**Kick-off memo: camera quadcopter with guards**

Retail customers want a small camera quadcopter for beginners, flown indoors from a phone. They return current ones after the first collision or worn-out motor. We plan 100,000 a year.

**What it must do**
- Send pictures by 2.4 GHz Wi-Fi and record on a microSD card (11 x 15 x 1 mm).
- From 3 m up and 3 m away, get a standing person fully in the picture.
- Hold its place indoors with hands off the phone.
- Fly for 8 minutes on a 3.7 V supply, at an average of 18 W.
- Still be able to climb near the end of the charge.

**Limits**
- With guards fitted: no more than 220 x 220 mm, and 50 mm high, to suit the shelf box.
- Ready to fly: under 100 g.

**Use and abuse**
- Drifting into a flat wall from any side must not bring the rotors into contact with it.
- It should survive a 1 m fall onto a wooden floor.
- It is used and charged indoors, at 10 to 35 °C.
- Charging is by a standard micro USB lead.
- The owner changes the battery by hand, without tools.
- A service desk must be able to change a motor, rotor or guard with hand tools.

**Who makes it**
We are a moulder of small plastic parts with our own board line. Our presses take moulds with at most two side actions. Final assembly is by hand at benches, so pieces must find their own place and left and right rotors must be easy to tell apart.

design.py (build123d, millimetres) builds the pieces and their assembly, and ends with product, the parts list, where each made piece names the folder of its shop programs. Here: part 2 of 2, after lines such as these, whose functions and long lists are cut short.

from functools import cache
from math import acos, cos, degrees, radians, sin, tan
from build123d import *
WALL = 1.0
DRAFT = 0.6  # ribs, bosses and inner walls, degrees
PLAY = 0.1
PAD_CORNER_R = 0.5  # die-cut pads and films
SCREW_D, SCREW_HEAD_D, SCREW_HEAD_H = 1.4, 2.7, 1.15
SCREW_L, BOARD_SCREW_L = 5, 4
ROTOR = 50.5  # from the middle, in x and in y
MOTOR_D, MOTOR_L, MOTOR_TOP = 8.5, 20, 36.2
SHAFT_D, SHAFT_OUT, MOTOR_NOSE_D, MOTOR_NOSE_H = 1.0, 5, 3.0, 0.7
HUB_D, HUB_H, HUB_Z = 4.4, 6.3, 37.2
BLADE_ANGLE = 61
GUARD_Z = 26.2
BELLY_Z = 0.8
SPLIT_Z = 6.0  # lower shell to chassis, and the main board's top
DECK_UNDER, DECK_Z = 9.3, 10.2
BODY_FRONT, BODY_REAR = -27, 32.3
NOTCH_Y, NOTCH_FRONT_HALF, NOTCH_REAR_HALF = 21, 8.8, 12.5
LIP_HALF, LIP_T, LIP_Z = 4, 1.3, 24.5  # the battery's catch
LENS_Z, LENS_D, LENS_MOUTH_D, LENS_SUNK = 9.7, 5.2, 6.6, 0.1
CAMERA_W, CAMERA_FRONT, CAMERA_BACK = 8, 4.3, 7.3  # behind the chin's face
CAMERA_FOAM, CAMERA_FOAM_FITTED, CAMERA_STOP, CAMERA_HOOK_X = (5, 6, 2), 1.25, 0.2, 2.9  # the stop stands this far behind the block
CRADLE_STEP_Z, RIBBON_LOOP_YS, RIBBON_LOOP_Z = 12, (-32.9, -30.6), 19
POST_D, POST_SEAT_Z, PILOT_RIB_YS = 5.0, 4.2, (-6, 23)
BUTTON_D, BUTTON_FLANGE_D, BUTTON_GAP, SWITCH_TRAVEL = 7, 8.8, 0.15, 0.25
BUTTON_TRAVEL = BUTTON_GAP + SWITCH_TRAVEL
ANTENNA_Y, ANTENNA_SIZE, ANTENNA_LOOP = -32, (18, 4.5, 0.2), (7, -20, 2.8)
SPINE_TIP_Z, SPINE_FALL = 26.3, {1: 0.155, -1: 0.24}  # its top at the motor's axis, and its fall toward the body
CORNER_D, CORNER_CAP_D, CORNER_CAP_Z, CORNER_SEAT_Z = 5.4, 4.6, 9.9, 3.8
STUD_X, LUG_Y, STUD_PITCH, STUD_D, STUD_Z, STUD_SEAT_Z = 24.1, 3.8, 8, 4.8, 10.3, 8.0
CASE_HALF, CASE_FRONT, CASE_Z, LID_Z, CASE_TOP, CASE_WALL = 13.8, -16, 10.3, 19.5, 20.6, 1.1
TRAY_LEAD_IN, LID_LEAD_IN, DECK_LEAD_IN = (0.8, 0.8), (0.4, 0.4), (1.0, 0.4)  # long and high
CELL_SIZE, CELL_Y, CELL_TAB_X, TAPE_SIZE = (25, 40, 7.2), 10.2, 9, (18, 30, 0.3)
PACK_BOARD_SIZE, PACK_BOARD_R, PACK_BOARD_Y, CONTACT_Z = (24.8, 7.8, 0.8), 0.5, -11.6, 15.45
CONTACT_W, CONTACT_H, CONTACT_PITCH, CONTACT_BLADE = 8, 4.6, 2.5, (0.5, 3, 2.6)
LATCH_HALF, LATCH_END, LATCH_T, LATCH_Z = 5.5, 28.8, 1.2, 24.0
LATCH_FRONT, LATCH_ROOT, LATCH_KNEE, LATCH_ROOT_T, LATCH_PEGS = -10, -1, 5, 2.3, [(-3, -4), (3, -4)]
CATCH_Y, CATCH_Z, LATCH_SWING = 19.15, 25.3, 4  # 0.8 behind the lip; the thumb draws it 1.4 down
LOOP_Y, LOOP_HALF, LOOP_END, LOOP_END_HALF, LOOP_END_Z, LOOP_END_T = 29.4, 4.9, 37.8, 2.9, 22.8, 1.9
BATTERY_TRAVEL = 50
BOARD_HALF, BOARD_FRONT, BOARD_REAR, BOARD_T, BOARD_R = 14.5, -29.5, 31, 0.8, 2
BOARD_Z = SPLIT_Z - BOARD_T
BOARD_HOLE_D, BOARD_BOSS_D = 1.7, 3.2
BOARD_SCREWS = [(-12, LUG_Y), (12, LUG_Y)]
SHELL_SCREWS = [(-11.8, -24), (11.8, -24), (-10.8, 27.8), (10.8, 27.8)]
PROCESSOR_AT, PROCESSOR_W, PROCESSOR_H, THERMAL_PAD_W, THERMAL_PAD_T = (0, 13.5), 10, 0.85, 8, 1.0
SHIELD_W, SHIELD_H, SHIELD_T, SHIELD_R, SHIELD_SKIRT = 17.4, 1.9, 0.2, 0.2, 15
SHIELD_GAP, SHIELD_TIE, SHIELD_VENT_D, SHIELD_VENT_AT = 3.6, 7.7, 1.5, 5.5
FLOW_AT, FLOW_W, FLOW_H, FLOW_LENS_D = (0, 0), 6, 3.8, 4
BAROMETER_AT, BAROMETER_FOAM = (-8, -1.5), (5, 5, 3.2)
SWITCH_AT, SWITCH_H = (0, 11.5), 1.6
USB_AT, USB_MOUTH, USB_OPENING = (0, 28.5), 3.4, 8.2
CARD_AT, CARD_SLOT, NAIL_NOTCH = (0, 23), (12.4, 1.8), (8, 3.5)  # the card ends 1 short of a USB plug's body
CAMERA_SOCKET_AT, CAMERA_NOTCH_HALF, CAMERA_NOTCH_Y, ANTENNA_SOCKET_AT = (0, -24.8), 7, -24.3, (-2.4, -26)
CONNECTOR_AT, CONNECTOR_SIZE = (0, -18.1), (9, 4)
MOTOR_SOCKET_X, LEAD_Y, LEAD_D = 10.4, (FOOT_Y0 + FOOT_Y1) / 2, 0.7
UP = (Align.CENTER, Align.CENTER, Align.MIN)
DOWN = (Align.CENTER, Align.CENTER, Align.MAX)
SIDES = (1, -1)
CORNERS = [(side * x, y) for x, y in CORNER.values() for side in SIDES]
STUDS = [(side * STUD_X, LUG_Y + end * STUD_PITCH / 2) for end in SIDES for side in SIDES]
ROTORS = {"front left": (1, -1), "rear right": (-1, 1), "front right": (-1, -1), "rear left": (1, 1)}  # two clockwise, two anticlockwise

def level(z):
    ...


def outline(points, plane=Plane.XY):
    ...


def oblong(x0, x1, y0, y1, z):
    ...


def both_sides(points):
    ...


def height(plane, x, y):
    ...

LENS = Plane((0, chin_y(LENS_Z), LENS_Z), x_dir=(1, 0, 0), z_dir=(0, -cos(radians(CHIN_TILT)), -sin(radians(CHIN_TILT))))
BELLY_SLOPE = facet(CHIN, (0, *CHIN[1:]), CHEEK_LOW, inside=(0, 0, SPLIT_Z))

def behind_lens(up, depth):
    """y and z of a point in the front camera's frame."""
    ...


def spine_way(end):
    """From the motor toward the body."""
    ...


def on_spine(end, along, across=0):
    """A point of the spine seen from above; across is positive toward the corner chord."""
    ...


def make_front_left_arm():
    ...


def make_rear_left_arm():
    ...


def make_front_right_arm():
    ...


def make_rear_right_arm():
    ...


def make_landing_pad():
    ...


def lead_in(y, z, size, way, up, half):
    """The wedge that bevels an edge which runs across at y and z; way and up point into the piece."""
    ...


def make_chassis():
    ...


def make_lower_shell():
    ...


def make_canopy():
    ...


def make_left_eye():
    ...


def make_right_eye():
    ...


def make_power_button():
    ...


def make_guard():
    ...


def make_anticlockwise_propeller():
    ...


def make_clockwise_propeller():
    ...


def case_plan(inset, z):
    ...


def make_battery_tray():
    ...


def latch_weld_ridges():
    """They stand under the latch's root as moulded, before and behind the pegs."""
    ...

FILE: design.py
def make_battery_lid():
    with BuildPart() as lid:
        extrude(case_plan(0, LID_Z), CASE_TOP - LID_Z, taper=3)
        add(lead_in(CASE_FRONT, CASE_TOP, LID_LEAD_IN, 1, -1, CASE_HALF + 1), mode=Mode.SUBTRACT)
        # Tongues that pilot it in the tray and close the socket's notch
        with BuildSketch(level(LID_Z)):
            with Locations((0, BODY_REAR - CASE_WALL - 0.55)):
                Rectangle(16, 0.9)
            with Locations(*[(side * (CASE_HALF - CASE_WALL - 0.55), y) for side in SIDES for y in (-4, 24)]):
                Rectangle(0.9, 8)
        extrude(amount=-0.45)
        extrude(oblong(-CONTACT_W / 2, CONTACT_W / 2, CASE_FRONT + 0.05, CASE_FRONT + 0.05 + CASE_WALL, LID_Z), CONTACT_Z + CONTACT_H / 2 + 3 * PLAY - LID_Z)
        with Locations(*[(*p, CASE_TOP) for p in LATCH_PEGS]):
            Cylinder(0.8, LATCH_ROOT_T - 0.1, align=UP)
        # Three grip beads at the rear edge and two arrows that show the way out
        with BuildSketch(level(CASE_TOP)):
            with Locations((0, BODY_REAR - 0.65)):
                with GridLocations(9.15, 1, 3, 1):
                    SlotOverall(5.6, 1.1)
        extrude(amount=0.25, taper=20)
        with BuildSketch(level(CASE_TOP)):
            with Locations((-7.5, 23.4), (7.5, 23.4)):
                RegularPolygon(1.05, 3, rotation=90)
        extrude(amount=0.25, taper=20)
        # Pull loop
        with BuildSketch(level(LID_Z)) as loop:
            Polygon(*both_sides([(LOOP_HALF, LOOP_Y), (LOOP_END_HALF, LOOP_END)]), align=None)
            fillet(loop.vertices().group_by(Axis.Y)[-1], 1.6)
            Polygon(*both_sides([(3.1, LOOP_Y + 1.1), (2.1, LOOP_END - 1.8)]), align=None, mode=Mode.SUBTRACT)
            fillet([v for v in loop.vertices() if abs(v.X) < 3.2 and LOOP_Y < v.Y < LOOP_END - 1.7], 1.0)
        ring = extrude(amount=LATCH_Z - LID_Z, taper=DRAFT, mode=Mode.PRIVATE)
        profile = [(LOOP_Y, LID_Z), (BODY_REAR, LID_Z), (LOOP_END, LOOP_END_Z - LOOP_END_T), (LOOP_END, LOOP_END_Z), (LOOP_Y, LOOP_END_Z + 0.4)]
        add(ring & extrude(outline(profile, Plane.YZ), LOOP_HALF + 1, both=True, mode=Mode.PRIVATE))
    return lid.part


def make_battery_latch():
    top = [(LATCH_FRONT, CASE_TOP + LATCH_ROOT_T), (LATCH_ROOT, CASE_TOP + LATCH_ROOT_T), (LATCH_KNEE, LATCH_Z), (LATCH_END, LATCH_Z)]
    under = [(LATCH_FRONT, CASE_TOP), (LATCH_ROOT, CASE_TOP), (LATCH_KNEE, LATCH_Z - LATCH_ROOT_T), (LATCH_END, LATCH_Z - LATCH_T)]
    with BuildPart() as latch:
        # Tapered leaf, whose end is the thumb pad and stops on the lid
        extrude(outline(top + under[::-1], Plane.YZ), LATCH_HALF + 1, both=True)
        with BuildSketch(level(CASE_Z)):
            Polygon(*both_sides([(LATCH_HALF, LATCH_FRONT - 1), (LATCH_HALF, LATCH_END - 1.5), (LOOP_HALF + 0.1, LATCH_END)]), align=None)
            with Locations(*LATCH_PEGS):
                Circle(0.9, mode=Mode.SUBTRACT)
        extrude(amount=20, mode=Mode.INTERSECT)
        # Crescent before the chevron
        with BuildSketch(level(LATCH_Z)):
            with Locations((0, NOTCH_Y + 0.9)):
                Rectangle(5.4, 1.6)
            with Locations((0, NOTCH_Y + 6.4)):
                Circle(5.4, mode=Mode.SUBTRACT)
        extrude(amount=0.2)
        # Chevron on the pad
        with BuildSketch(level(LATCH_Z)):
            with BuildLine():
                Spline((-2.7, 27.3), (-1.5, 24.7), (0, 23.6), (1.5, 24.7), (2.7, 27.3))
                Spline((-1.9, 27.3), (-1.0, 25.3), (0, 24.5), (1.0, 25.3), (1.9, 27.3))
                Line((-2.7, 27.3), (-1.9, 27.3))
                Line((2.7, 27.3), (1.9, 27.3))
            make_face()
        extrude(amount=0.5, taper=20)
        # Barb with a shallow lead-in
        extrude(outline([(CATCH_Y - 4, LATCH_Z), (CATCH_Y, LATCH_Z), (CATCH_Y, CATCH_Z), (CATCH_Y - 0.5, CATCH_Z)], Plane.YZ), LIP_HALF - 1, both=True)
        add(latch_weld_ridges())
    return latch.part


def make_cell():
    width, length, thick = CELL_SIZE
    reach = CELL_Y - PACK_BOARD_Y
    with BuildPart() as cell:
        Box(width, length, thick, align=UP)
        fillet(cell.edges().filter_by(Axis.Y), 1.8)
        for side in SIDES:  # nickel tabs, folded against the protection board
            extrude(outline([(-length / 2, 4.0), (-reach, 4.0), (-reach, 1.5), (-reach + 0.2, 1.5), (-reach + 0.2, 3.8), (-length / 2, 3.8)], Plane.YZ.offset(side * CELL_TAB_X)), 2, both=True)
    return cell.part


def make_pack_board():
    with BuildPart() as board:
        with BuildSketch():
            RectangleRounded(*PACK_BOARD_SIZE[:2], PACK_BOARD_R)
        extrude(amount=PACK_BOARD_SIZE[2])
    return board.part


def make_battery_socket():
    depth = PACK_BOARD_Y - PACK_BOARD_SIZE[2] - CASE_FRONT - PLAY
    with BuildPart() as socket:
        Box(CONTACT_W, CONTACT_H, depth, align=UP)
        with Locations((0, 0, depth)):
            with GridLocations(CONTACT_PITCH, 1, 3, 1):
                Box(CONTACT_BLADE[0], CONTACT_BLADE[2] + 0.4, CONTACT_BLADE[1] + PLAY, align=DOWN, mode=Mode.SUBTRACT)
    return socket.part


# Electronics; each part stands on z = 0, the face of its board

def make_main_board():
    with BuildPart() as board:
        with BuildSketch():
            with Locations((0, (BOARD_FRONT + BOARD_REAR) / 2)):
                RectangleRounded(2 * BOARD_HALF, BOARD_REAR - BOARD_FRONT, BOARD_R)
            with Locations(*BOARD_SCREWS, *SHELL_SCREWS):
                Circle(BOARD_HOLE_D / 2, mode=Mode.SUBTRACT)
        extrude(amount=BOARD_T)
    return board.part


def make_shield():
    half, outer = SHIELD_W / 2, SHIELD_R + SHIELD_T
    with BuildPart() as shield:
        with BuildSketch(Plane.XZ) as section:
            with Locations((0, SHIELD_H)):
                RectangleRounded(SHIELD_W, 2 * SHIELD_H, outer, align=(Align.CENTER, Align.MAX))
            with Locations((0, SHIELD_H - SHIELD_T)):
                RectangleRounded(SHIELD_W - 2 * SHIELD_T, 2 * SHIELD_H, SHIELD_R, align=(Align.CENTER, Align.MAX), mode=Mode.SUBTRACT)
            Rectangle(2 * SHIELD_W, 4 * SHIELD_H, align=(Align.CENTER, Align.MAX), mode=Mode.SUBTRACT)
        folded = extrude(amount=SHIELD_SKIRT / 2, both=True)
        with Locations((half, 0, 0), (-half, 0, 0)):  # gaps where the carrier held it
            Box(2 * (half - SHIELD_TIE), SHIELD_GAP, 2 * SHIELD_H + 1, mode=Mode.SUBTRACT)
        add(folded.rotate(Axis.Z, 90) & extrude(oblong(-SHIELD_SKIRT / 2, SHIELD_SKIRT / 2, -half, half, 0), SHIELD_H, mode=Mode.PRIVATE))
        with GridLocations(2 * SHIELD_VENT_AT, 2 * SHIELD_VENT_AT, 2, 2):
            Cylinder(SHIELD_VENT_D / 2, 3 * SHIELD_H, mode=Mode.SUBTRACT)
    return shield.part


def make_sheet(width, length, thick):
    """A die-cut pad, or a film."""
    with BuildPart() as pad:
        with BuildSketch():
            RectangleRounded(width, length, PAD_CORNER_R)
        extrude(amount=thick)
    return pad.part


def make_thermal_pad():
    return make_sheet(THERMAL_PAD_W, THERMAL_PAD_W, THERMAL_PAD_T)


def make_camera_foam():
    return make_sheet(*CAMERA_FOAM)


def make_barometer_foam():
    return make_sheet(*BAROMETER_FOAM)


def make_cell_tape():
    return make_sheet(*TAPE_SIZE)


def make_antenna():
    return make_sheet(*ANTENNA_SIZE)


def make_processor():
    with BuildPart() as chip:
        Box(PROCESSOR_W, PROCESSOR_W, PROCESSOR_H, align=UP)
    return chip.part


def make_front_camera():
    """The origin lies in the chin's face, and the lens looks along +z."""
    with BuildPart() as camera:
        with Locations((0, 0, -CAMERA_FRONT)):
            Box(CAMERA_W, CAMERA_W, CAMERA_BACK - CAMERA_FRONT, align=DOWN)
            Cylinder(LENS_D / 2, CAMERA_FRONT - LENS_SUNK, align=UP)
        chamfer(camera.edges().sort_by(Axis.Z)[-1], 0.3)
        with Locations((0, 0, -LENS_SUNK)):
            Cone(1.1, 1.45, 0.6, align=DOWN, mode=Mode.SUBTRACT)
        with Locations((0, 0, -LENS_SUNK - 1.9)):
            Sphere(1.6)
    return camera.part


def make_flow_camera():
    with BuildPart() as camera:
        Box(FLOW_W, FLOW_W, 2.2, align=UP)
        Cylinder(FLOW_LENS_D / 2, FLOW_H, align=UP)
        with Locations((0, 0, FLOW_H)):
            Cone(0.5, 1.2, 0.4, align=DOWN, mode=Mode.SUBTRACT)
    return camera.part


def make_battery_connector():
    top = CONTACT_Z - SPLIT_Z
    with BuildPart() as connector:
        Box(*CONNECTOR_SIZE, top + CONTACT_H / 2, align=UP)
        with Locations((0, CONNECTOR_SIZE[1] / 2 + CONTACT_BLADE[1] / 2, top)):
            with GridLocations(CONTACT_PITCH, 1, 3, 1):
                Box(*CONTACT_BLADE)
    return connector.part


def make_motor_socket():
    """Two ways at 1.2 pitch; the plug goes in from above, and its leads leave toward +x."""
    with BuildPart() as socket:
        Box(4.5, 4.2, 1.55, align=UP)
        with Locations((0.1, 0, 0.3)):
            Box(3.5, 3.0, 2, align=UP, mode=Mode.SUBTRACT)
        with Locations((2, 0, 0.3)):
            Box(1, 2.2, 2, align=UP, mode=Mode.SUBTRACT)
    return socket.part


def make_motor_plug():
    with BuildPart() as plug:
        with Locations((0.1, 0, 0.3)):
            Box(3.5, 3.03, 1.25, align=UP)
        with Locations((2, 0, 0.3)):  # the nose that keys it
            Box(1, 2.2, 1.25, align=UP)
    return plug.part


def make_usb_socket():
    """Micro USB B: mouth 6.9 x 1.85, toward +y."""
    with BuildPart() as socket:
        with BuildSketch(Plane.XZ.offset(-USB_MOUTH)):
            Polygon(*both_sides([(2.8, 0), (3.75, 1), (3.75, 2.45)]), align=None)
        extrude(amount=5)
        with BuildSketch(Plane.XZ.offset(-USB_MOUTH)):
            Polygon(*both_sides([(2.7, 0.3), (3.45, 1.1), (3.45, 2.15)]), align=None)
            with Locations((0, 1.55)):
                Rectangle(5, 0.6, mode=Mode.SUBTRACT)
        extrude(amount=3.5, mode=Mode.SUBTRACT)
    return socket.part


def make_card_socket():
    """For a microSD card, 11 x 15 x 1; the mouth faces +y."""
    with BuildPart() as socket:
        Box(12, 11.4, 1.45, align=UP)
        with Locations((0, 0.5, 0.25)):
            Box(11.2, 11.4, 1.0, align=UP, mode=Mode.SUBTRACT)
    return socket.part


def make_camera_socket():
    with BuildPart() as socket:
        with Locations((0, -1.6, 0)):
            Box(11, 5.6, 2, align=UP)
        with Locations((0, -3.4, 0.8)):
            Box(7.6, 3, 0.4, align=UP, mode=Mode.SUBTRACT)
    return socket.part


def make_antenna_socket():
    with BuildPart() as socket:
        Box(2.6, 2.6, 0.35, align=UP)
        Cylinder(1, 1.25, align=UP)
    return socket.part


def make_antenna_plug():
    with BuildPart() as plug:
        with Locations((0, 0, 0.35)):
            Cylinder(1.3, 1.65, align=UP)
            with Locations((2, 0, 0.45)):
                Box(2, 1.4, 1.2, align=UP)
            Cylinder(1, 0.9, align=UP, mode=Mode.SUBTRACT)
    return plug.part


def make_switch_body():
    with BuildPart() as body:
        Box(3, 2.5, SWITCH_H - 0.4, align=UP)
        with Locations((0, 0, 0.4)):
            Cylinder(0.8, 1, align=UP, mode=Mode.SUBTRACT)
    return body.part


def make_switch_stem():
    with BuildPart() as stem:
        with Locations((0, 0, 0.4 + SWITCH_TRAVEL)):
            Cylinder(0.75, SWITCH_H - 0.4 - SWITCH_TRAVEL, align=UP)
    return stem.part


def make_motor_can():
    with BuildPart() as can:
        Cylinder(MOTOR_D / 2, MOTOR_L, align=DOWN)
        fillet(can.edges().group_by(Axis.Z)[-1], 0.3)
        Cylinder(MOTOR_NOSE_D / 2, MOTOR_NOSE_H, align=UP)
        with Locations((0, 0, -MOTOR_L)):  # the brush cap lies inside the rolled rim
            Cylinder(MOTOR_D / 2 - 0.5, 0.8, mode=Mode.SUBTRACT)
        with PolarLocations(MOTOR_D * 0.3, 3, 90):
            Hole(0.35, 0.6)
        with Locations((0, 0, MOTOR_NOSE_H)):
            Cylinder(SHAFT_D / 2 + 0.03, MOTOR_L - 1.5, align=DOWN, mode=Mode.SUBTRACT)
    return can.part


def make_motor_shaft():
    with BuildPart() as shaft:
        with Locations((0, 0, SHAFT_OUT)):
            Cylinder(SHAFT_D / 2, SHAFT_OUT + MOTOR_L - 3, align=DOWN)
        chamfer(shaft.edges().group_by(Axis.Z)[-1], 0.1)
    return shaft.part


def make_screw(length):
    with BuildPart() as screw:
        Cylinder(SCREW_HEAD_D / 2, SCREW_HEAD_H, align=UP)
        fillet(screw.edges().sort_by(Axis.Z)[-1], 0.45)
        with Locations((0, 0, SCREW_HEAD_H)):
            Box(1.6, 0.35, 0.7, align=DOWN, mode=Mode.SUBTRACT)
            Box(0.35, 1.6, 0.7, align=DOWN, mode=Mode.SUBTRACT)
        Cylinder(SCREW_D / 2, length - 1.1, align=DOWN)
        with Locations((0, 0, 1.1 - length)):
            Cone(0.15, SCREW_D / 2, 1.1, align=DOWN)
    return screw.part


# Places

def on_board(at, turn=0):
    return Pos(*at, SPLIT_Z) * Rot(0, 0, turn)


def under_board(at, turn=0):
    return Pos(*at, BOARD_Z) * Rot(0, 0, turn) * Rot(0, 180, 0)


def from_below(at, z):
    return Pos(*at, z) * Rot(180, 0, 0)


def motor_leads(side, end):
    """Both leads of a motor: round under the can, up the pod's slit, along the spine and down the foot to the plug."""
    way, fall = spine_way(end), SPINE_FALL[end]
    down, up, along = (0, 0, -1), (0, 0, 1), (way.X, way.Y, -fall)
    low, drop_x = MOTOR_TOP - MOTOR_L, BOARD_HALF + 1.6
    colours = ("blue pvc", "red pvc") if side * end < 0 else ("white pvc", "black pvc")  # red and white are plus, and end on pin 1 of their sockets
    for across, colour in zip((0.36, -0.36), colours):
        y = end * (LEAD_Y + across)
        in_channel = lambda s: (*on_spine(end, s, across), SPINE_TIP_Z - 2.0 - fall * s)
        way_points = [((*on_spine(end, 0, across), low + 0.4), down), ((*on_spine(end, 2.65, across), low - 3), (way.X, way.Y, 0)),
                      ((*on_spine(end, 5.3, across), low), up), ((*on_spine(end, 5.3, across), low + 4), up),
                      (in_channel(8.5), along), (in_channel(44), along),
                      ((drop_x + 2.4, y, in_channel(48)[2] - 0.2), (-1, 0, -0.25)), ((drop_x, y, in_channel(48)[2] - 3), down),
                      ((drop_x, y, BOARD_Z + 1.3), down), ((drop_x - 2.3, y, BOARD_Z - 0.95), (-1, 0, 0)), ((MOTOR_SOCKET_X + 2.5, y, BOARD_Z - 0.95), (-1, 0, 0))]
        yield {"d": LEAD_D, "finish": colour, "through": [["airframe", [side * p[0], p[1], p[2]], [side * d[0], d[1], d[2]]] for p, d in way_points]}


if __name__ == "__main__":
    guard, pad, screw, board_screw = make_guard(), make_landing_pad(), make_screw(SCREW_L), make_screw(BOARD_SCREW_L)
    can, shaft, socket, plug = make_motor_can(), make_motor_shaft(), make_motor_socket(), make_motor_plug()
    left_hand, right_hand = make_clockwise_propeller(), make_anticlockwise_propeller()
    motors = [Pos(side * ROTOR, end * ROTOR, MOTOR_TOP) for side, end in ROTORS.values()]
    hubs = [Pos(side * ROTOR, end * ROTOR, HUB_Z) * Rot(0, 0, -side * end * BLADE_ANGLE) for side, end in ROTORS.values()]
    sockets = [under_board((side * MOTOR_SOCKET_X, end * LEAD_Y), 90 + 90 * side) for side, end in ROTORS.values()]
    pack = Pos(0, PACK_BOARD_Y, CONTACT_Z) * Rot(90, 0, 0)
    inner_slope = BELLY_SLOPE.offset(-WALL)
    antenna = Plane((0, ANTENNA_Y, height(inner_slope, 0, ANTENNA_Y)), x_dir=(1, 0, 0), z_dir=-BELLY_SLOPE.z_dir)

    assembly = Compound(children=[
        Location() * make_chassis(),  # Chassis-1
        Location() * make_lower_shell(),  # Lower shell-1
        Location() * make_canopy(),  # Canopy-1
        Location() * make_left_eye(),  # Left eye-1
        Location() * make_right_eye(),  # Right eye-1
        Location() * make_front_left_arm(),  # Front left arm-1
        Location() * make_rear_right_arm(),  # Rear right arm-1
        Location() * make_front_right_arm(),  # Front right arm-1
        Location() * make_rear_left_arm(),  # Rear left arm-1
        *[Rot(0, 0, turn) * Pos(ROTOR, 0, GUARD_Z) * guard for turn in (0, 180)],  # Guard
        *[place * can for place in motors],  # Motor can
        *[place * shaft for place in motors],  # Motor shaft
        *[place * left_hand for place in hubs[:2]],  # Clockwise propeller
        *[place * right_hand for place in hubs[2:]],  # Anticlockwise propeller
        *[Pos(*at) * pad for at in CORNERS],  # Landing pad
        *[Pos(*at, STUD_SEAT_Z) * screw for at in STUDS],  # Screw
        *[from_below(at, CORNER_SEAT_Z) * screw for at in CORNERS],  # Screw
        *[from_below(at, POST_SEAT_Z) * screw for at in SHELL_SCREWS],  # Screw
        *[from_below(at, BOARD_Z) * board_screw for at in BOARD_SCREWS],  # Board screw
        Pos(0, 0, BOARD_Z) * make_main_board(),  # Main board-1
        on_board(PROCESSOR_AT) * make_processor(),  # Processor-1
        on_board(PROCESSOR_AT) * Pos(0, 0, PROCESSOR_H) * make_thermal_pad(),  # Thermal pad-1
        on_board(PROCESSOR_AT, 90) * make_shield(),  # Shield-1
        on_board(CONNECTOR_AT) * make_battery_connector(),  # Battery connector-1
        on_board(USB_AT) * make_usb_socket(),  # USB socket-1
        on_board(CAMERA_SOCKET_AT) * make_camera_socket(),  # Camera socket-1
        under_board(CARD_AT) * make_card_socket(),  # Card socket-1
        under_board(FLOW_AT) * make_flow_camera(),  # Flow camera-1
        under_board(ANTENNA_SOCKET_AT) * make_antenna_socket(),  # Antenna socket-1
        under_board(ANTENNA_SOCKET_AT, 180) * make_antenna_plug(),  # Antenna plug-1
        under_board(SWITCH_AT) * make_switch_body(),  # Switch body-1
        under_board(SWITCH_AT) * make_switch_stem(),  # Switch stem-1
        *[place * socket for place in sockets],  # Motor socket
        *[place * plug for place in sockets],  # Motor plug
        Pos(*BAROMETER_AT, DECK_UNDER - BAROMETER_FOAM[2]) * make_barometer_foam(),  # Barometer foam-1
        Pos(*SWITCH_AT) * make_power_button(),  # Power button-1
        LENS.location * make_front_camera(),  # Front camera-1
        LENS.location * Pos(0, 0, -CAMERA_BACK - CAMERA_FOAM[2]) * make_camera_foam(),  # Camera foam-1
        antenna.location * make_antenna(),  # Antenna-1
        Location() * make_battery_tray(),  # Battery tray-1
        Location() * make_battery_lid(),  # Battery lid-1
        Location() * make_battery_latch(),  # Battery latch-1
        Pos(0, CELL_Y, CASE_Z + CASE_WALL) * make_cell_tape(),  # Cell tape-1
        Pos(0, CELL_Y, CASE_Z + CASE_WALL + TAPE_SIZE[2]) * make_cell(),  # Cell-1
        pack * make_pack_board(),  # Protection board-1
        pack * Pos(0, 0, PACK_BOARD_SIZE[2]) * make_battery_socket(),  # Battery socket-1
    ])

    def made(name, material, finish, **more):
        return {name: {"folder": name.lower().replace(" ", "_"), "material": material, "finish": finish, **more}}

    def bought(name, sold_as, material, finish, grams):
        return {name: {"bought": sold_as, "material": material, "finish": finish, "grams": grams}}

    def put(*copies, way=(0, 0, 1), travel=30):
        return {"put": list(copies), "from": list(way), "travel": travel}

    def copies(name, numbers):
        return [f"{name}-{n}" for n in numbers]

    RED, BLACK, GREY, BELOW, FOUR = "#cf3b3b plastic", "#1c1c1c plastic", "#9a9a9a plastic", (0, 0, -1), range(1, 5)
    MOTOR = "coreless motor 8.5 x 20, shaft 1, 3.7 V, 42000 rpm unloaded"
    SWITCH = "tactile switch 3 x 2.5 x 1.6, surface mount, 1.5 N"
    arms = [f"{name.capitalize()} arm-1" for name in ROTORS]
    propellers = copies("Clockwise propeller", (1, 2)) + copies("Anticlockwise propeller", (1, 2))
    on_top = ["Processor-1", "Battery connector-1", "USB socket-1", "Camera socket-1"]
    underneath = ["Card socket-1", "Flow camera-1", "Antenna socket-1", *copies("Motor socket", FOUR)]
    from_behind = list(-LENS.z_dir)
    loop_r, loop_y, loop_z = ANTENNA_LOOP
    rise_y, fall_y = RIBBON_LOOP_YS
    spin = lambda turns: {name: turns * 360 * side * end for name, (side, end) in ROTORS.items()}

    product = {
        "name": "Camera quadcopter with guards",
        "yearly": 100000,
        "balances": True,
        "pieces": {
            **made("Chassis", "PC-ABS", BLACK),
            **made("Lower shell", "ABS", BLACK),
            **made("Canopy", "ABS", RED),
            **made("Left eye", "PC", "#2b2b2e plastic"),
            **made("Right eye", "PC", "#2b2b2e plastic"),
            **made("Front left arm", "PA6-GF30", GREY),  # grey marks the clockwise rotors
            **made("Front right arm", "PA6-GF30", BLACK),
            **made("Rear left arm", "PA6-GF30", BLACK),
            **made("Rear right arm", "PA6-GF30", GREY),
            **made("Guard", "PC", RED, flexible=True),  # its collars and rail spring, its spokes hardly
            **made("Clockwise propeller", "PA6", GREY),
            **made("Anticlockwise propeller", "PA6", BLACK),
            **made("Landing pad", "rubber", "black rubber"),
            **made("Power button", "ABS", BLACK),
            **made("Battery tray", "PC-ABS V0", "#333335 plastic"),
            **made("Battery lid", "PC-ABS V0", "#333335 plastic"),
            **made("Battery latch", "PC-ABS V0", "#28282a plastic"),
            **made("Main board", "FR4", "green"),
            **made("Protection board", "FR4", "green"),
            **made("Shield", "nickel silver", "nickel"),
            **made("Thermal pad", "rubber", "grey rubber"),  # ceramic-filled acrylic
            **made("Camera foam", "foam", "black foam"),
            **made("Barometer foam", "foam", "black foam"),
            **made("Cell tape", "foam", "black foam"),
            **bought("Motor can", MOTOR, "steel, nickel plated", "nickel", 5.47),  # two are sold as clockwise and two as anticlockwise
            **bought("Motor shaft", MOTOR, "stainless steel", "steel", 0.18),
            **bought("Cell", "lithium polymer pouch cell 722540, 3.7 V, 650 mAh, 25 C, with tabs", "foil pouch, lithium polymer", "silver foil", 16),
            **bought("Front camera", "camera module 8 MP, 1/3.2 inch, f/2.8, 120 degrees, 2.8 V, with flat cable 38 long", "plastic, glass", "black plastic", 0.9),
            **bought("Flow camera", "optical flow camera module VGA, 6 x 6, 2.8 V, surface mount", "plastic, glass", "black plastic", 0.25),
            **bought("Processor", "camera system chip with 64 MB memory, QFN-72, 1 W", "epoxy, silicon", "black plastic", 0.3),
            **bought("Antenna", "self-adhesive film antenna 2.4 GHz, with coaxial lead", "polyimide, copper", "black plastic", 0.15),
            **bought("Antenna socket", "U.FL coaxial socket, surface mount", "brass", "gold", 0.02),
            **bought("Antenna plug", "U.FL coaxial plug", "brass", "gold", 0.04),
            **bought("Battery connector", "blade battery connector, 3 ways, 2.5 pitch, 15 A, right angle", "nylon, copper alloy", "black plastic", 0.9),
            **bought("Battery socket", "blade battery socket, 3 ways, 2.5 pitch, 15 A", "nylon, copper alloy", "black plastic", 0.35),
            **bought("Motor socket", "wire-to-board socket, 2 ways, 1.2 pitch, 3 A, top entry", "nylon, brass", "white plastic", 0.04),
            **bought("Motor plug", "wire-to-board plug, 2 ways, 1.2 pitch, 3 A", "nylon, brass", "white plastic", 0.03),
            **bought("USB socket", "micro USB B socket, surface mount", "stainless steel", "steel", 0.25),
            **bought("Card socket", "microSD card socket, push-pull, surface mount", "stainless steel", "steel", 0.35),
            **bought("Camera socket", "flat cable socket, 14 ways, 0.5 pitch", "nylon, brass", "white plastic", 0.2),
            **bought("Switch body", SWITCH, "nylon, steel", "steel", 0.02),
            **bought("Switch stem", SWITCH, "nylon", "black plastic", 0.005),
            "Screw": {"bought": f"TAPPING {SCREW_D}x{SCREW_L}", "finish": "nickel"},
            "Board screw": {"bought": f"TAPPING {SCREW_D}x{BOARD_SCREW_L}", "finish": "nickel"},
        },
        "bodies": {
            "airframe": ["Chassis-1"],
            **{f"{name} rotor": [f"Motor shaft-{n}", copy] for n, name, copy in zip(FOUR, ROTORS, propellers)},
            "battery": ["Battery tray-1", "Battery lid-1", "Battery latch-1", "Cell tape-1", "Cell-1", "Protection board-1", "Battery socket-1"],
            "button": ["Power button-1"],
            "stem": ["Switch stem-1"],
        },
        "joins": [
            *[[f"Motor can-{n}", arm_copy, "press"] for n, arm_copy in zip(FOUR, arms)],
            *[[copy, f"Motor shaft-{n}", "press"] for n, copy in zip(FOUR, propellers)],
            *[[f"Guard-{1 if side > 0 else 2}", f"Motor can-{n}", "clamp"] for n, (side, _) in zip(FOUR, ROTORS.values())],
            *[[f"Landing pad-{n}", f"{name} arm-1", "press"] for n, name in zip(FOUR, ("Rear left", "Rear right", "Front left", "Front right"))],
            *[[f"Motor plug-{n}", f"Motor socket-{n}", "press"] for n in FOUR],  # a friction lock that a fingernail opens
            *[[copy, "Main board-1", "solder"] for copy in (*on_top, *underneath, "Shield-1", "Switch body-1")],
            ["Antenna plug-1", "Antenna socket-1", "press"],  # its sprung collar clicks into a groove
            ["Canopy-1", "Chassis-1", "snap"],
            ["Left eye-1", "Canopy-1", "glue"],
            ["Right eye-1", "Canopy-1", "glue"],
            # The next six stick by their own adhesive faces
            ["Antenna-1", "Lower shell-1", "glue"],
            ["Thermal pad-1", "Processor-1", "glue"],
            ["Camera foam-1", "Front camera-1", "glue"],
            ["Barometer foam-1", "Chassis-1", "glue"],
            ["Cell tape-1", "Battery tray-1", "glue"],
            ["Cell-1", "Cell tape-1", "glue"],
            ["Cell-1", "Protection board-1", "solder"],
            ["Battery socket-1", "Protection board-1", "solder"],
            # Both are welded by ultrasound; their ridges are drawn as moulded, sunk in the lid, and melt there
            ["Battery lid-1", "Battery tray-1", "weld"],
            ["Battery latch-1", "Battery lid-1", "weld"],
        ],
        "joints": [
            *[{"name": name, "type": "hinge", "on": "airframe", "moves": f"{name} rotor", "at": [side * ROTOR, end * ROTOR, MOTOR_TOP], "axis": [0, 0, 1]} for name, (side, end) in ROTORS.items()],
            {"name": "battery", "type": "slide", "on": "airframe", "moves": "battery", "at": [0, CELL_Y, CONTACT_Z], "axis": [0, 1, 0], "range": [0, BATTERY_TRAVEL],
             "comes_out": True, "after": {"latch": LATCH_SWING}, "holds_by": ["Battery latch-1", "Canopy-1"]},
            {"name": "button", "type": "slide", "on": "airframe", "moves": "button", "at": [*SWITCH_AT, BELLY_Z], "axis": [0, 0, 1], "range": [0, BUTTON_TRAVEL]},
            {"name": "switch", "type": "slide", "on": "airframe", "moves": "stem", "at": [*SWITCH_AT, BOARD_Z - SWITCH_H], "axis": [0, 0, 1], "range": [0, SWITCH_TRAVEL]},
        ],
        "followers": [{"joint": "switch", "between": ["Switch stem-1", "Power button-1"], "toward": -1}],
        # The latch's leaf bends all along its length, not only at its root
        "limbs": [{"name": "latch", "of": "Battery latch-1", "box": [[-LATCH_HALF - 1, LATCH_ROOT, CASE_TOP - 1], [LATCH_HALF + 1, LATCH_END + 1, CATCH_Z + 1]],
                   "at": [0, LATCH_ROOT, CASE_TOP + LATCH_ROOT_T / 2], "axis": [-1, 0, 0], "range": [0, LATCH_SWING]}],
        "stops": [
            {"joint": "battery", "at": 0, "between": ["Battery tray-1", "Chassis-1"]},
            {"joint": "button", "at": 0, "between": ["Power button-1", "Lower shell-1"]},
            {"joint": "button", "at": BUTTON_TRAVEL, "between": ["Power button-1", "Switch stem-1"]},
            {"joint": "switch", "at": SWITCH_TRAVEL, "between": ["Switch stem-1", "Switch body-1"]},
        ],

        # Each rotor lifts 21.5 g at 17,000 rpm on 1.4 mN m and 1.8 A; at full throttle on 3.7 V, 32 g at 20,700 rpm on 2.1 mN m and 2.6 A.
        # As the cell sags, full thrust is 1.4 times the weight when it is fresh and 1.15 times when it is nearly spent.
        "drives": [{"joint": name, "by": [f"Motor can-{n}", f"Motor shaft-{n}"], "rated": 0.0015, "peak": 0.0021, "speed": 20700 * 6} for n, name in zip(FOUR, ROTORS)],
        # Rails: VBAT 3.7 V, 6.4 A hovering, 11 A at full throttle and 13 A in a throttle step, from the cell through its 15 A fuse,
        # the protection switches (which open at 16 A or more) and the blade connector.
        # From VBAT, at most: 2.8 V, 0.4 A (radio, flash, card, sensors, lamps); 1.0 V, 0.5 A (processor core); 1.8 V, 0.2 A (its memory);
        # a quiet 2.8 V, 0.1 A (both cameras).
        # Motors, 2.6 A each: low-side transistors Q1 to Q4 (20 A), flyback diodes D1 to D4 (3 A), sockets J1 to J4 (3 A), two AWG 28 leads each:
        # pin 1, VBAT, takes red (clockwise) or white (anticlockwise); pin 2, the transistor's drain, takes blue or black.
        # A blocked rotor draws 5 A; the processor reads each motor's 10 milliohm shunt, and stops all four after 0.2 s over 4 A.
        # Front camera: flat cable to J6. Antenna: coaxial lead to J7. Flow camera, inertial sensor, barometer and button sit on the board.
        # USB, 5 V: a linear charger gives the cell 250 mA, only between 4 and 44 C, and lights a lamp in the tail while it does.
        # Its two data lines pass a TVS array, U12, right behind the socket J8.
        # Stop: pull-downs hold the transistors off unless the processor drives them. The button cuts all four gates off from it at once,
        # and held for 3 s resets it, so that the rails drop when the finger lifts. Pulling the battery isolates all.
        "cables": [
            *[lead for side, end in ROTORS.values() for lead in motor_leads(side, end)],
            {"d": 0.3, "finish": "orange plastic", "through": [  # a flat cable, 7.5 wide
                ["airframe", [0, *behind_lens(-CAMERA_W / 2, CAMERA_BACK - 0.2)], list(-LENS.y_dir)],
                ["airframe", [0, rise_y - 1.6, SPLIT_Z + 0.6], [0, 1, 0]],
                ["airframe", [0, rise_y, SPLIT_Z + 2.2], [0, 0, 1]],  # a loop of 28 mm, to plug it in with the camera held clear of the nose
                ["airframe", [0, rise_y, RIBBON_LOOP_Z], [0, 0, 1]],
                ["airframe", [0, (rise_y + fall_y) / 2, RIBBON_LOOP_Z + (fall_y - rise_y) / 2], [0, 1, 0]],
                ["airframe", [0, fall_y, RIBBON_LOOP_Z], [0, 0, -1]],
                ["airframe", [0, fall_y, SPLIT_Z + 2.3], [0, 0, -1]],
                ["airframe", [0, fall_y + 1.3, SPLIT_Z + 1], [0, 1, 0]],
                ["airframe", [0, CAMERA_SOCKET_AT[1] - 2, SPLIT_Z + 1], [0, 1, 0]]]},
            {"d": 0.8, "finish": "grey pvc", "through": [
                ["airframe", [ANTENNA_SOCKET_AT[0] + 3, ANTENNA_SOCKET_AT[1], BOARD_Z - 1.4], [1, 0, 0]],
                ["airframe", [loop_r, loop_y, loop_z], [0, 1, 0]],  # slack, to plug it in with the lower shell held aside
                ["airframe", [0, loop_y + loop_r, loop_z], [-1, 0, 0]],
                ["airframe", [-loop_r, loop_y, loop_z], [0, -1, 0]],
                ["airframe", [-loop_r, ANTENNA_Y + 4, loop_z + 0.3], [0, -1, 0.15]],
                ["airframe", [4 - loop_r, ANTENNA_Y, antenna.origin.Z + 0.6], [1, 0, 0]]]},
        ],
        "order": [
            put("Chassis-1"),
            *[step for n, name, arm_copy in zip(FOUR, ROTORS, arms) for step in (
                {"group": f"{name} drive", "steps": [put(arm_copy), put(f"Motor can-{n}", f"Motor shaft-{n}")]},
                put(f"@{name} drive", way=BELOW, travel=40))],
            put(*copies("Screw", FOUR)),
            put(*copies("Screw", range(5, 9)), way=BELOW),
            put("Barometer foam-1", way=BELOW),
            {"group": "electronics", "steps": [
                put("Main board-1"), put(*underneath, way=BELOW), put("Switch body-1", "Switch stem-1", way=BELOW), put(*on_top),
                put("Thermal pad-1"), put("Shield-1")]},  # the shield is soldered by iron after both reflows, so that the pad stays cool
            put("@electronics", way=BELOW),
            put(*copies("Board screw", (1, 2)), way=BELOW),
            put(*copies("Motor plug", FOUR), "Antenna plug-1", way=BELOW),  # each comes on its lead, the antenna's with the belly held beside
            {"group": "belly", "steps": [
                put("Lower shell-1"), put("Antenna-1", "Power button-1")]},
            put("@belly", way=BELOW),
            put(*copies("Screw", range(9, 13)), way=BELOW),
            put(*copies("Landing pad", FOUR), way=BELOW),
            {"group": "camera", "steps": [put("Front camera-1"), put("Camera foam-1", way=from_behind)]},
            {"put": ["@camera"], "path": [[3 * v for v in from_behind], [0, 0, 30]]},  # its cable is locked in the socket first
            {"group": "hood", "steps": [put("Canopy-1"), put("Left eye-1", "Right eye-1", way=BELOW)]},
            put("@hood"),  # for service: battery out, rear tabs pushed open, canopy off, camera unplugged, then the belly
            {"group": "cell", "steps": [put("Protection board-1"), put("Battery socket-1", way=(0, -1, 0)), put("Cell-1", way=(0, 1, 0))]},
            {"group": "lid", "steps": [put("Battery lid-1"), put("Battery latch-1")]},  # welded on an anvil, away from the cell
            {"group": "pack", "steps": [put("Battery tray-1"), put("Cell tape-1"), put("@cell"), put("@lid")]},  # the horn bears on the rim only
            put("@pack", way=(0, 1, 0), travel=BATTERY_TRAVEL + 5),
            put("Guard-1", "Guard-2"),
            put(*propellers),
        ],
        "show": [
            {"move": {"latch": LATCH_SWING}, "seconds": 0.2},
            {"move": {"battery": 30}, "seconds": 0.6},
            {"move": {"battery": 0}, "seconds": 0.6},
            {"move": {"latch": 0, "button": BUTTON_TRAVEL}, "seconds": 0.2},
            {"move": {"button": 0}, "light": True, "seconds": 0.2},
            {"move": spin(2), "seconds": 1.2},
            {"move": spin(14), "seconds": 3.2, "steady": True},
        ],
        "spec": {"size": [200, 192, 41], "grams": 88, "volts": 3.7, "watts": 18, "run_hours": 0.13},
    }
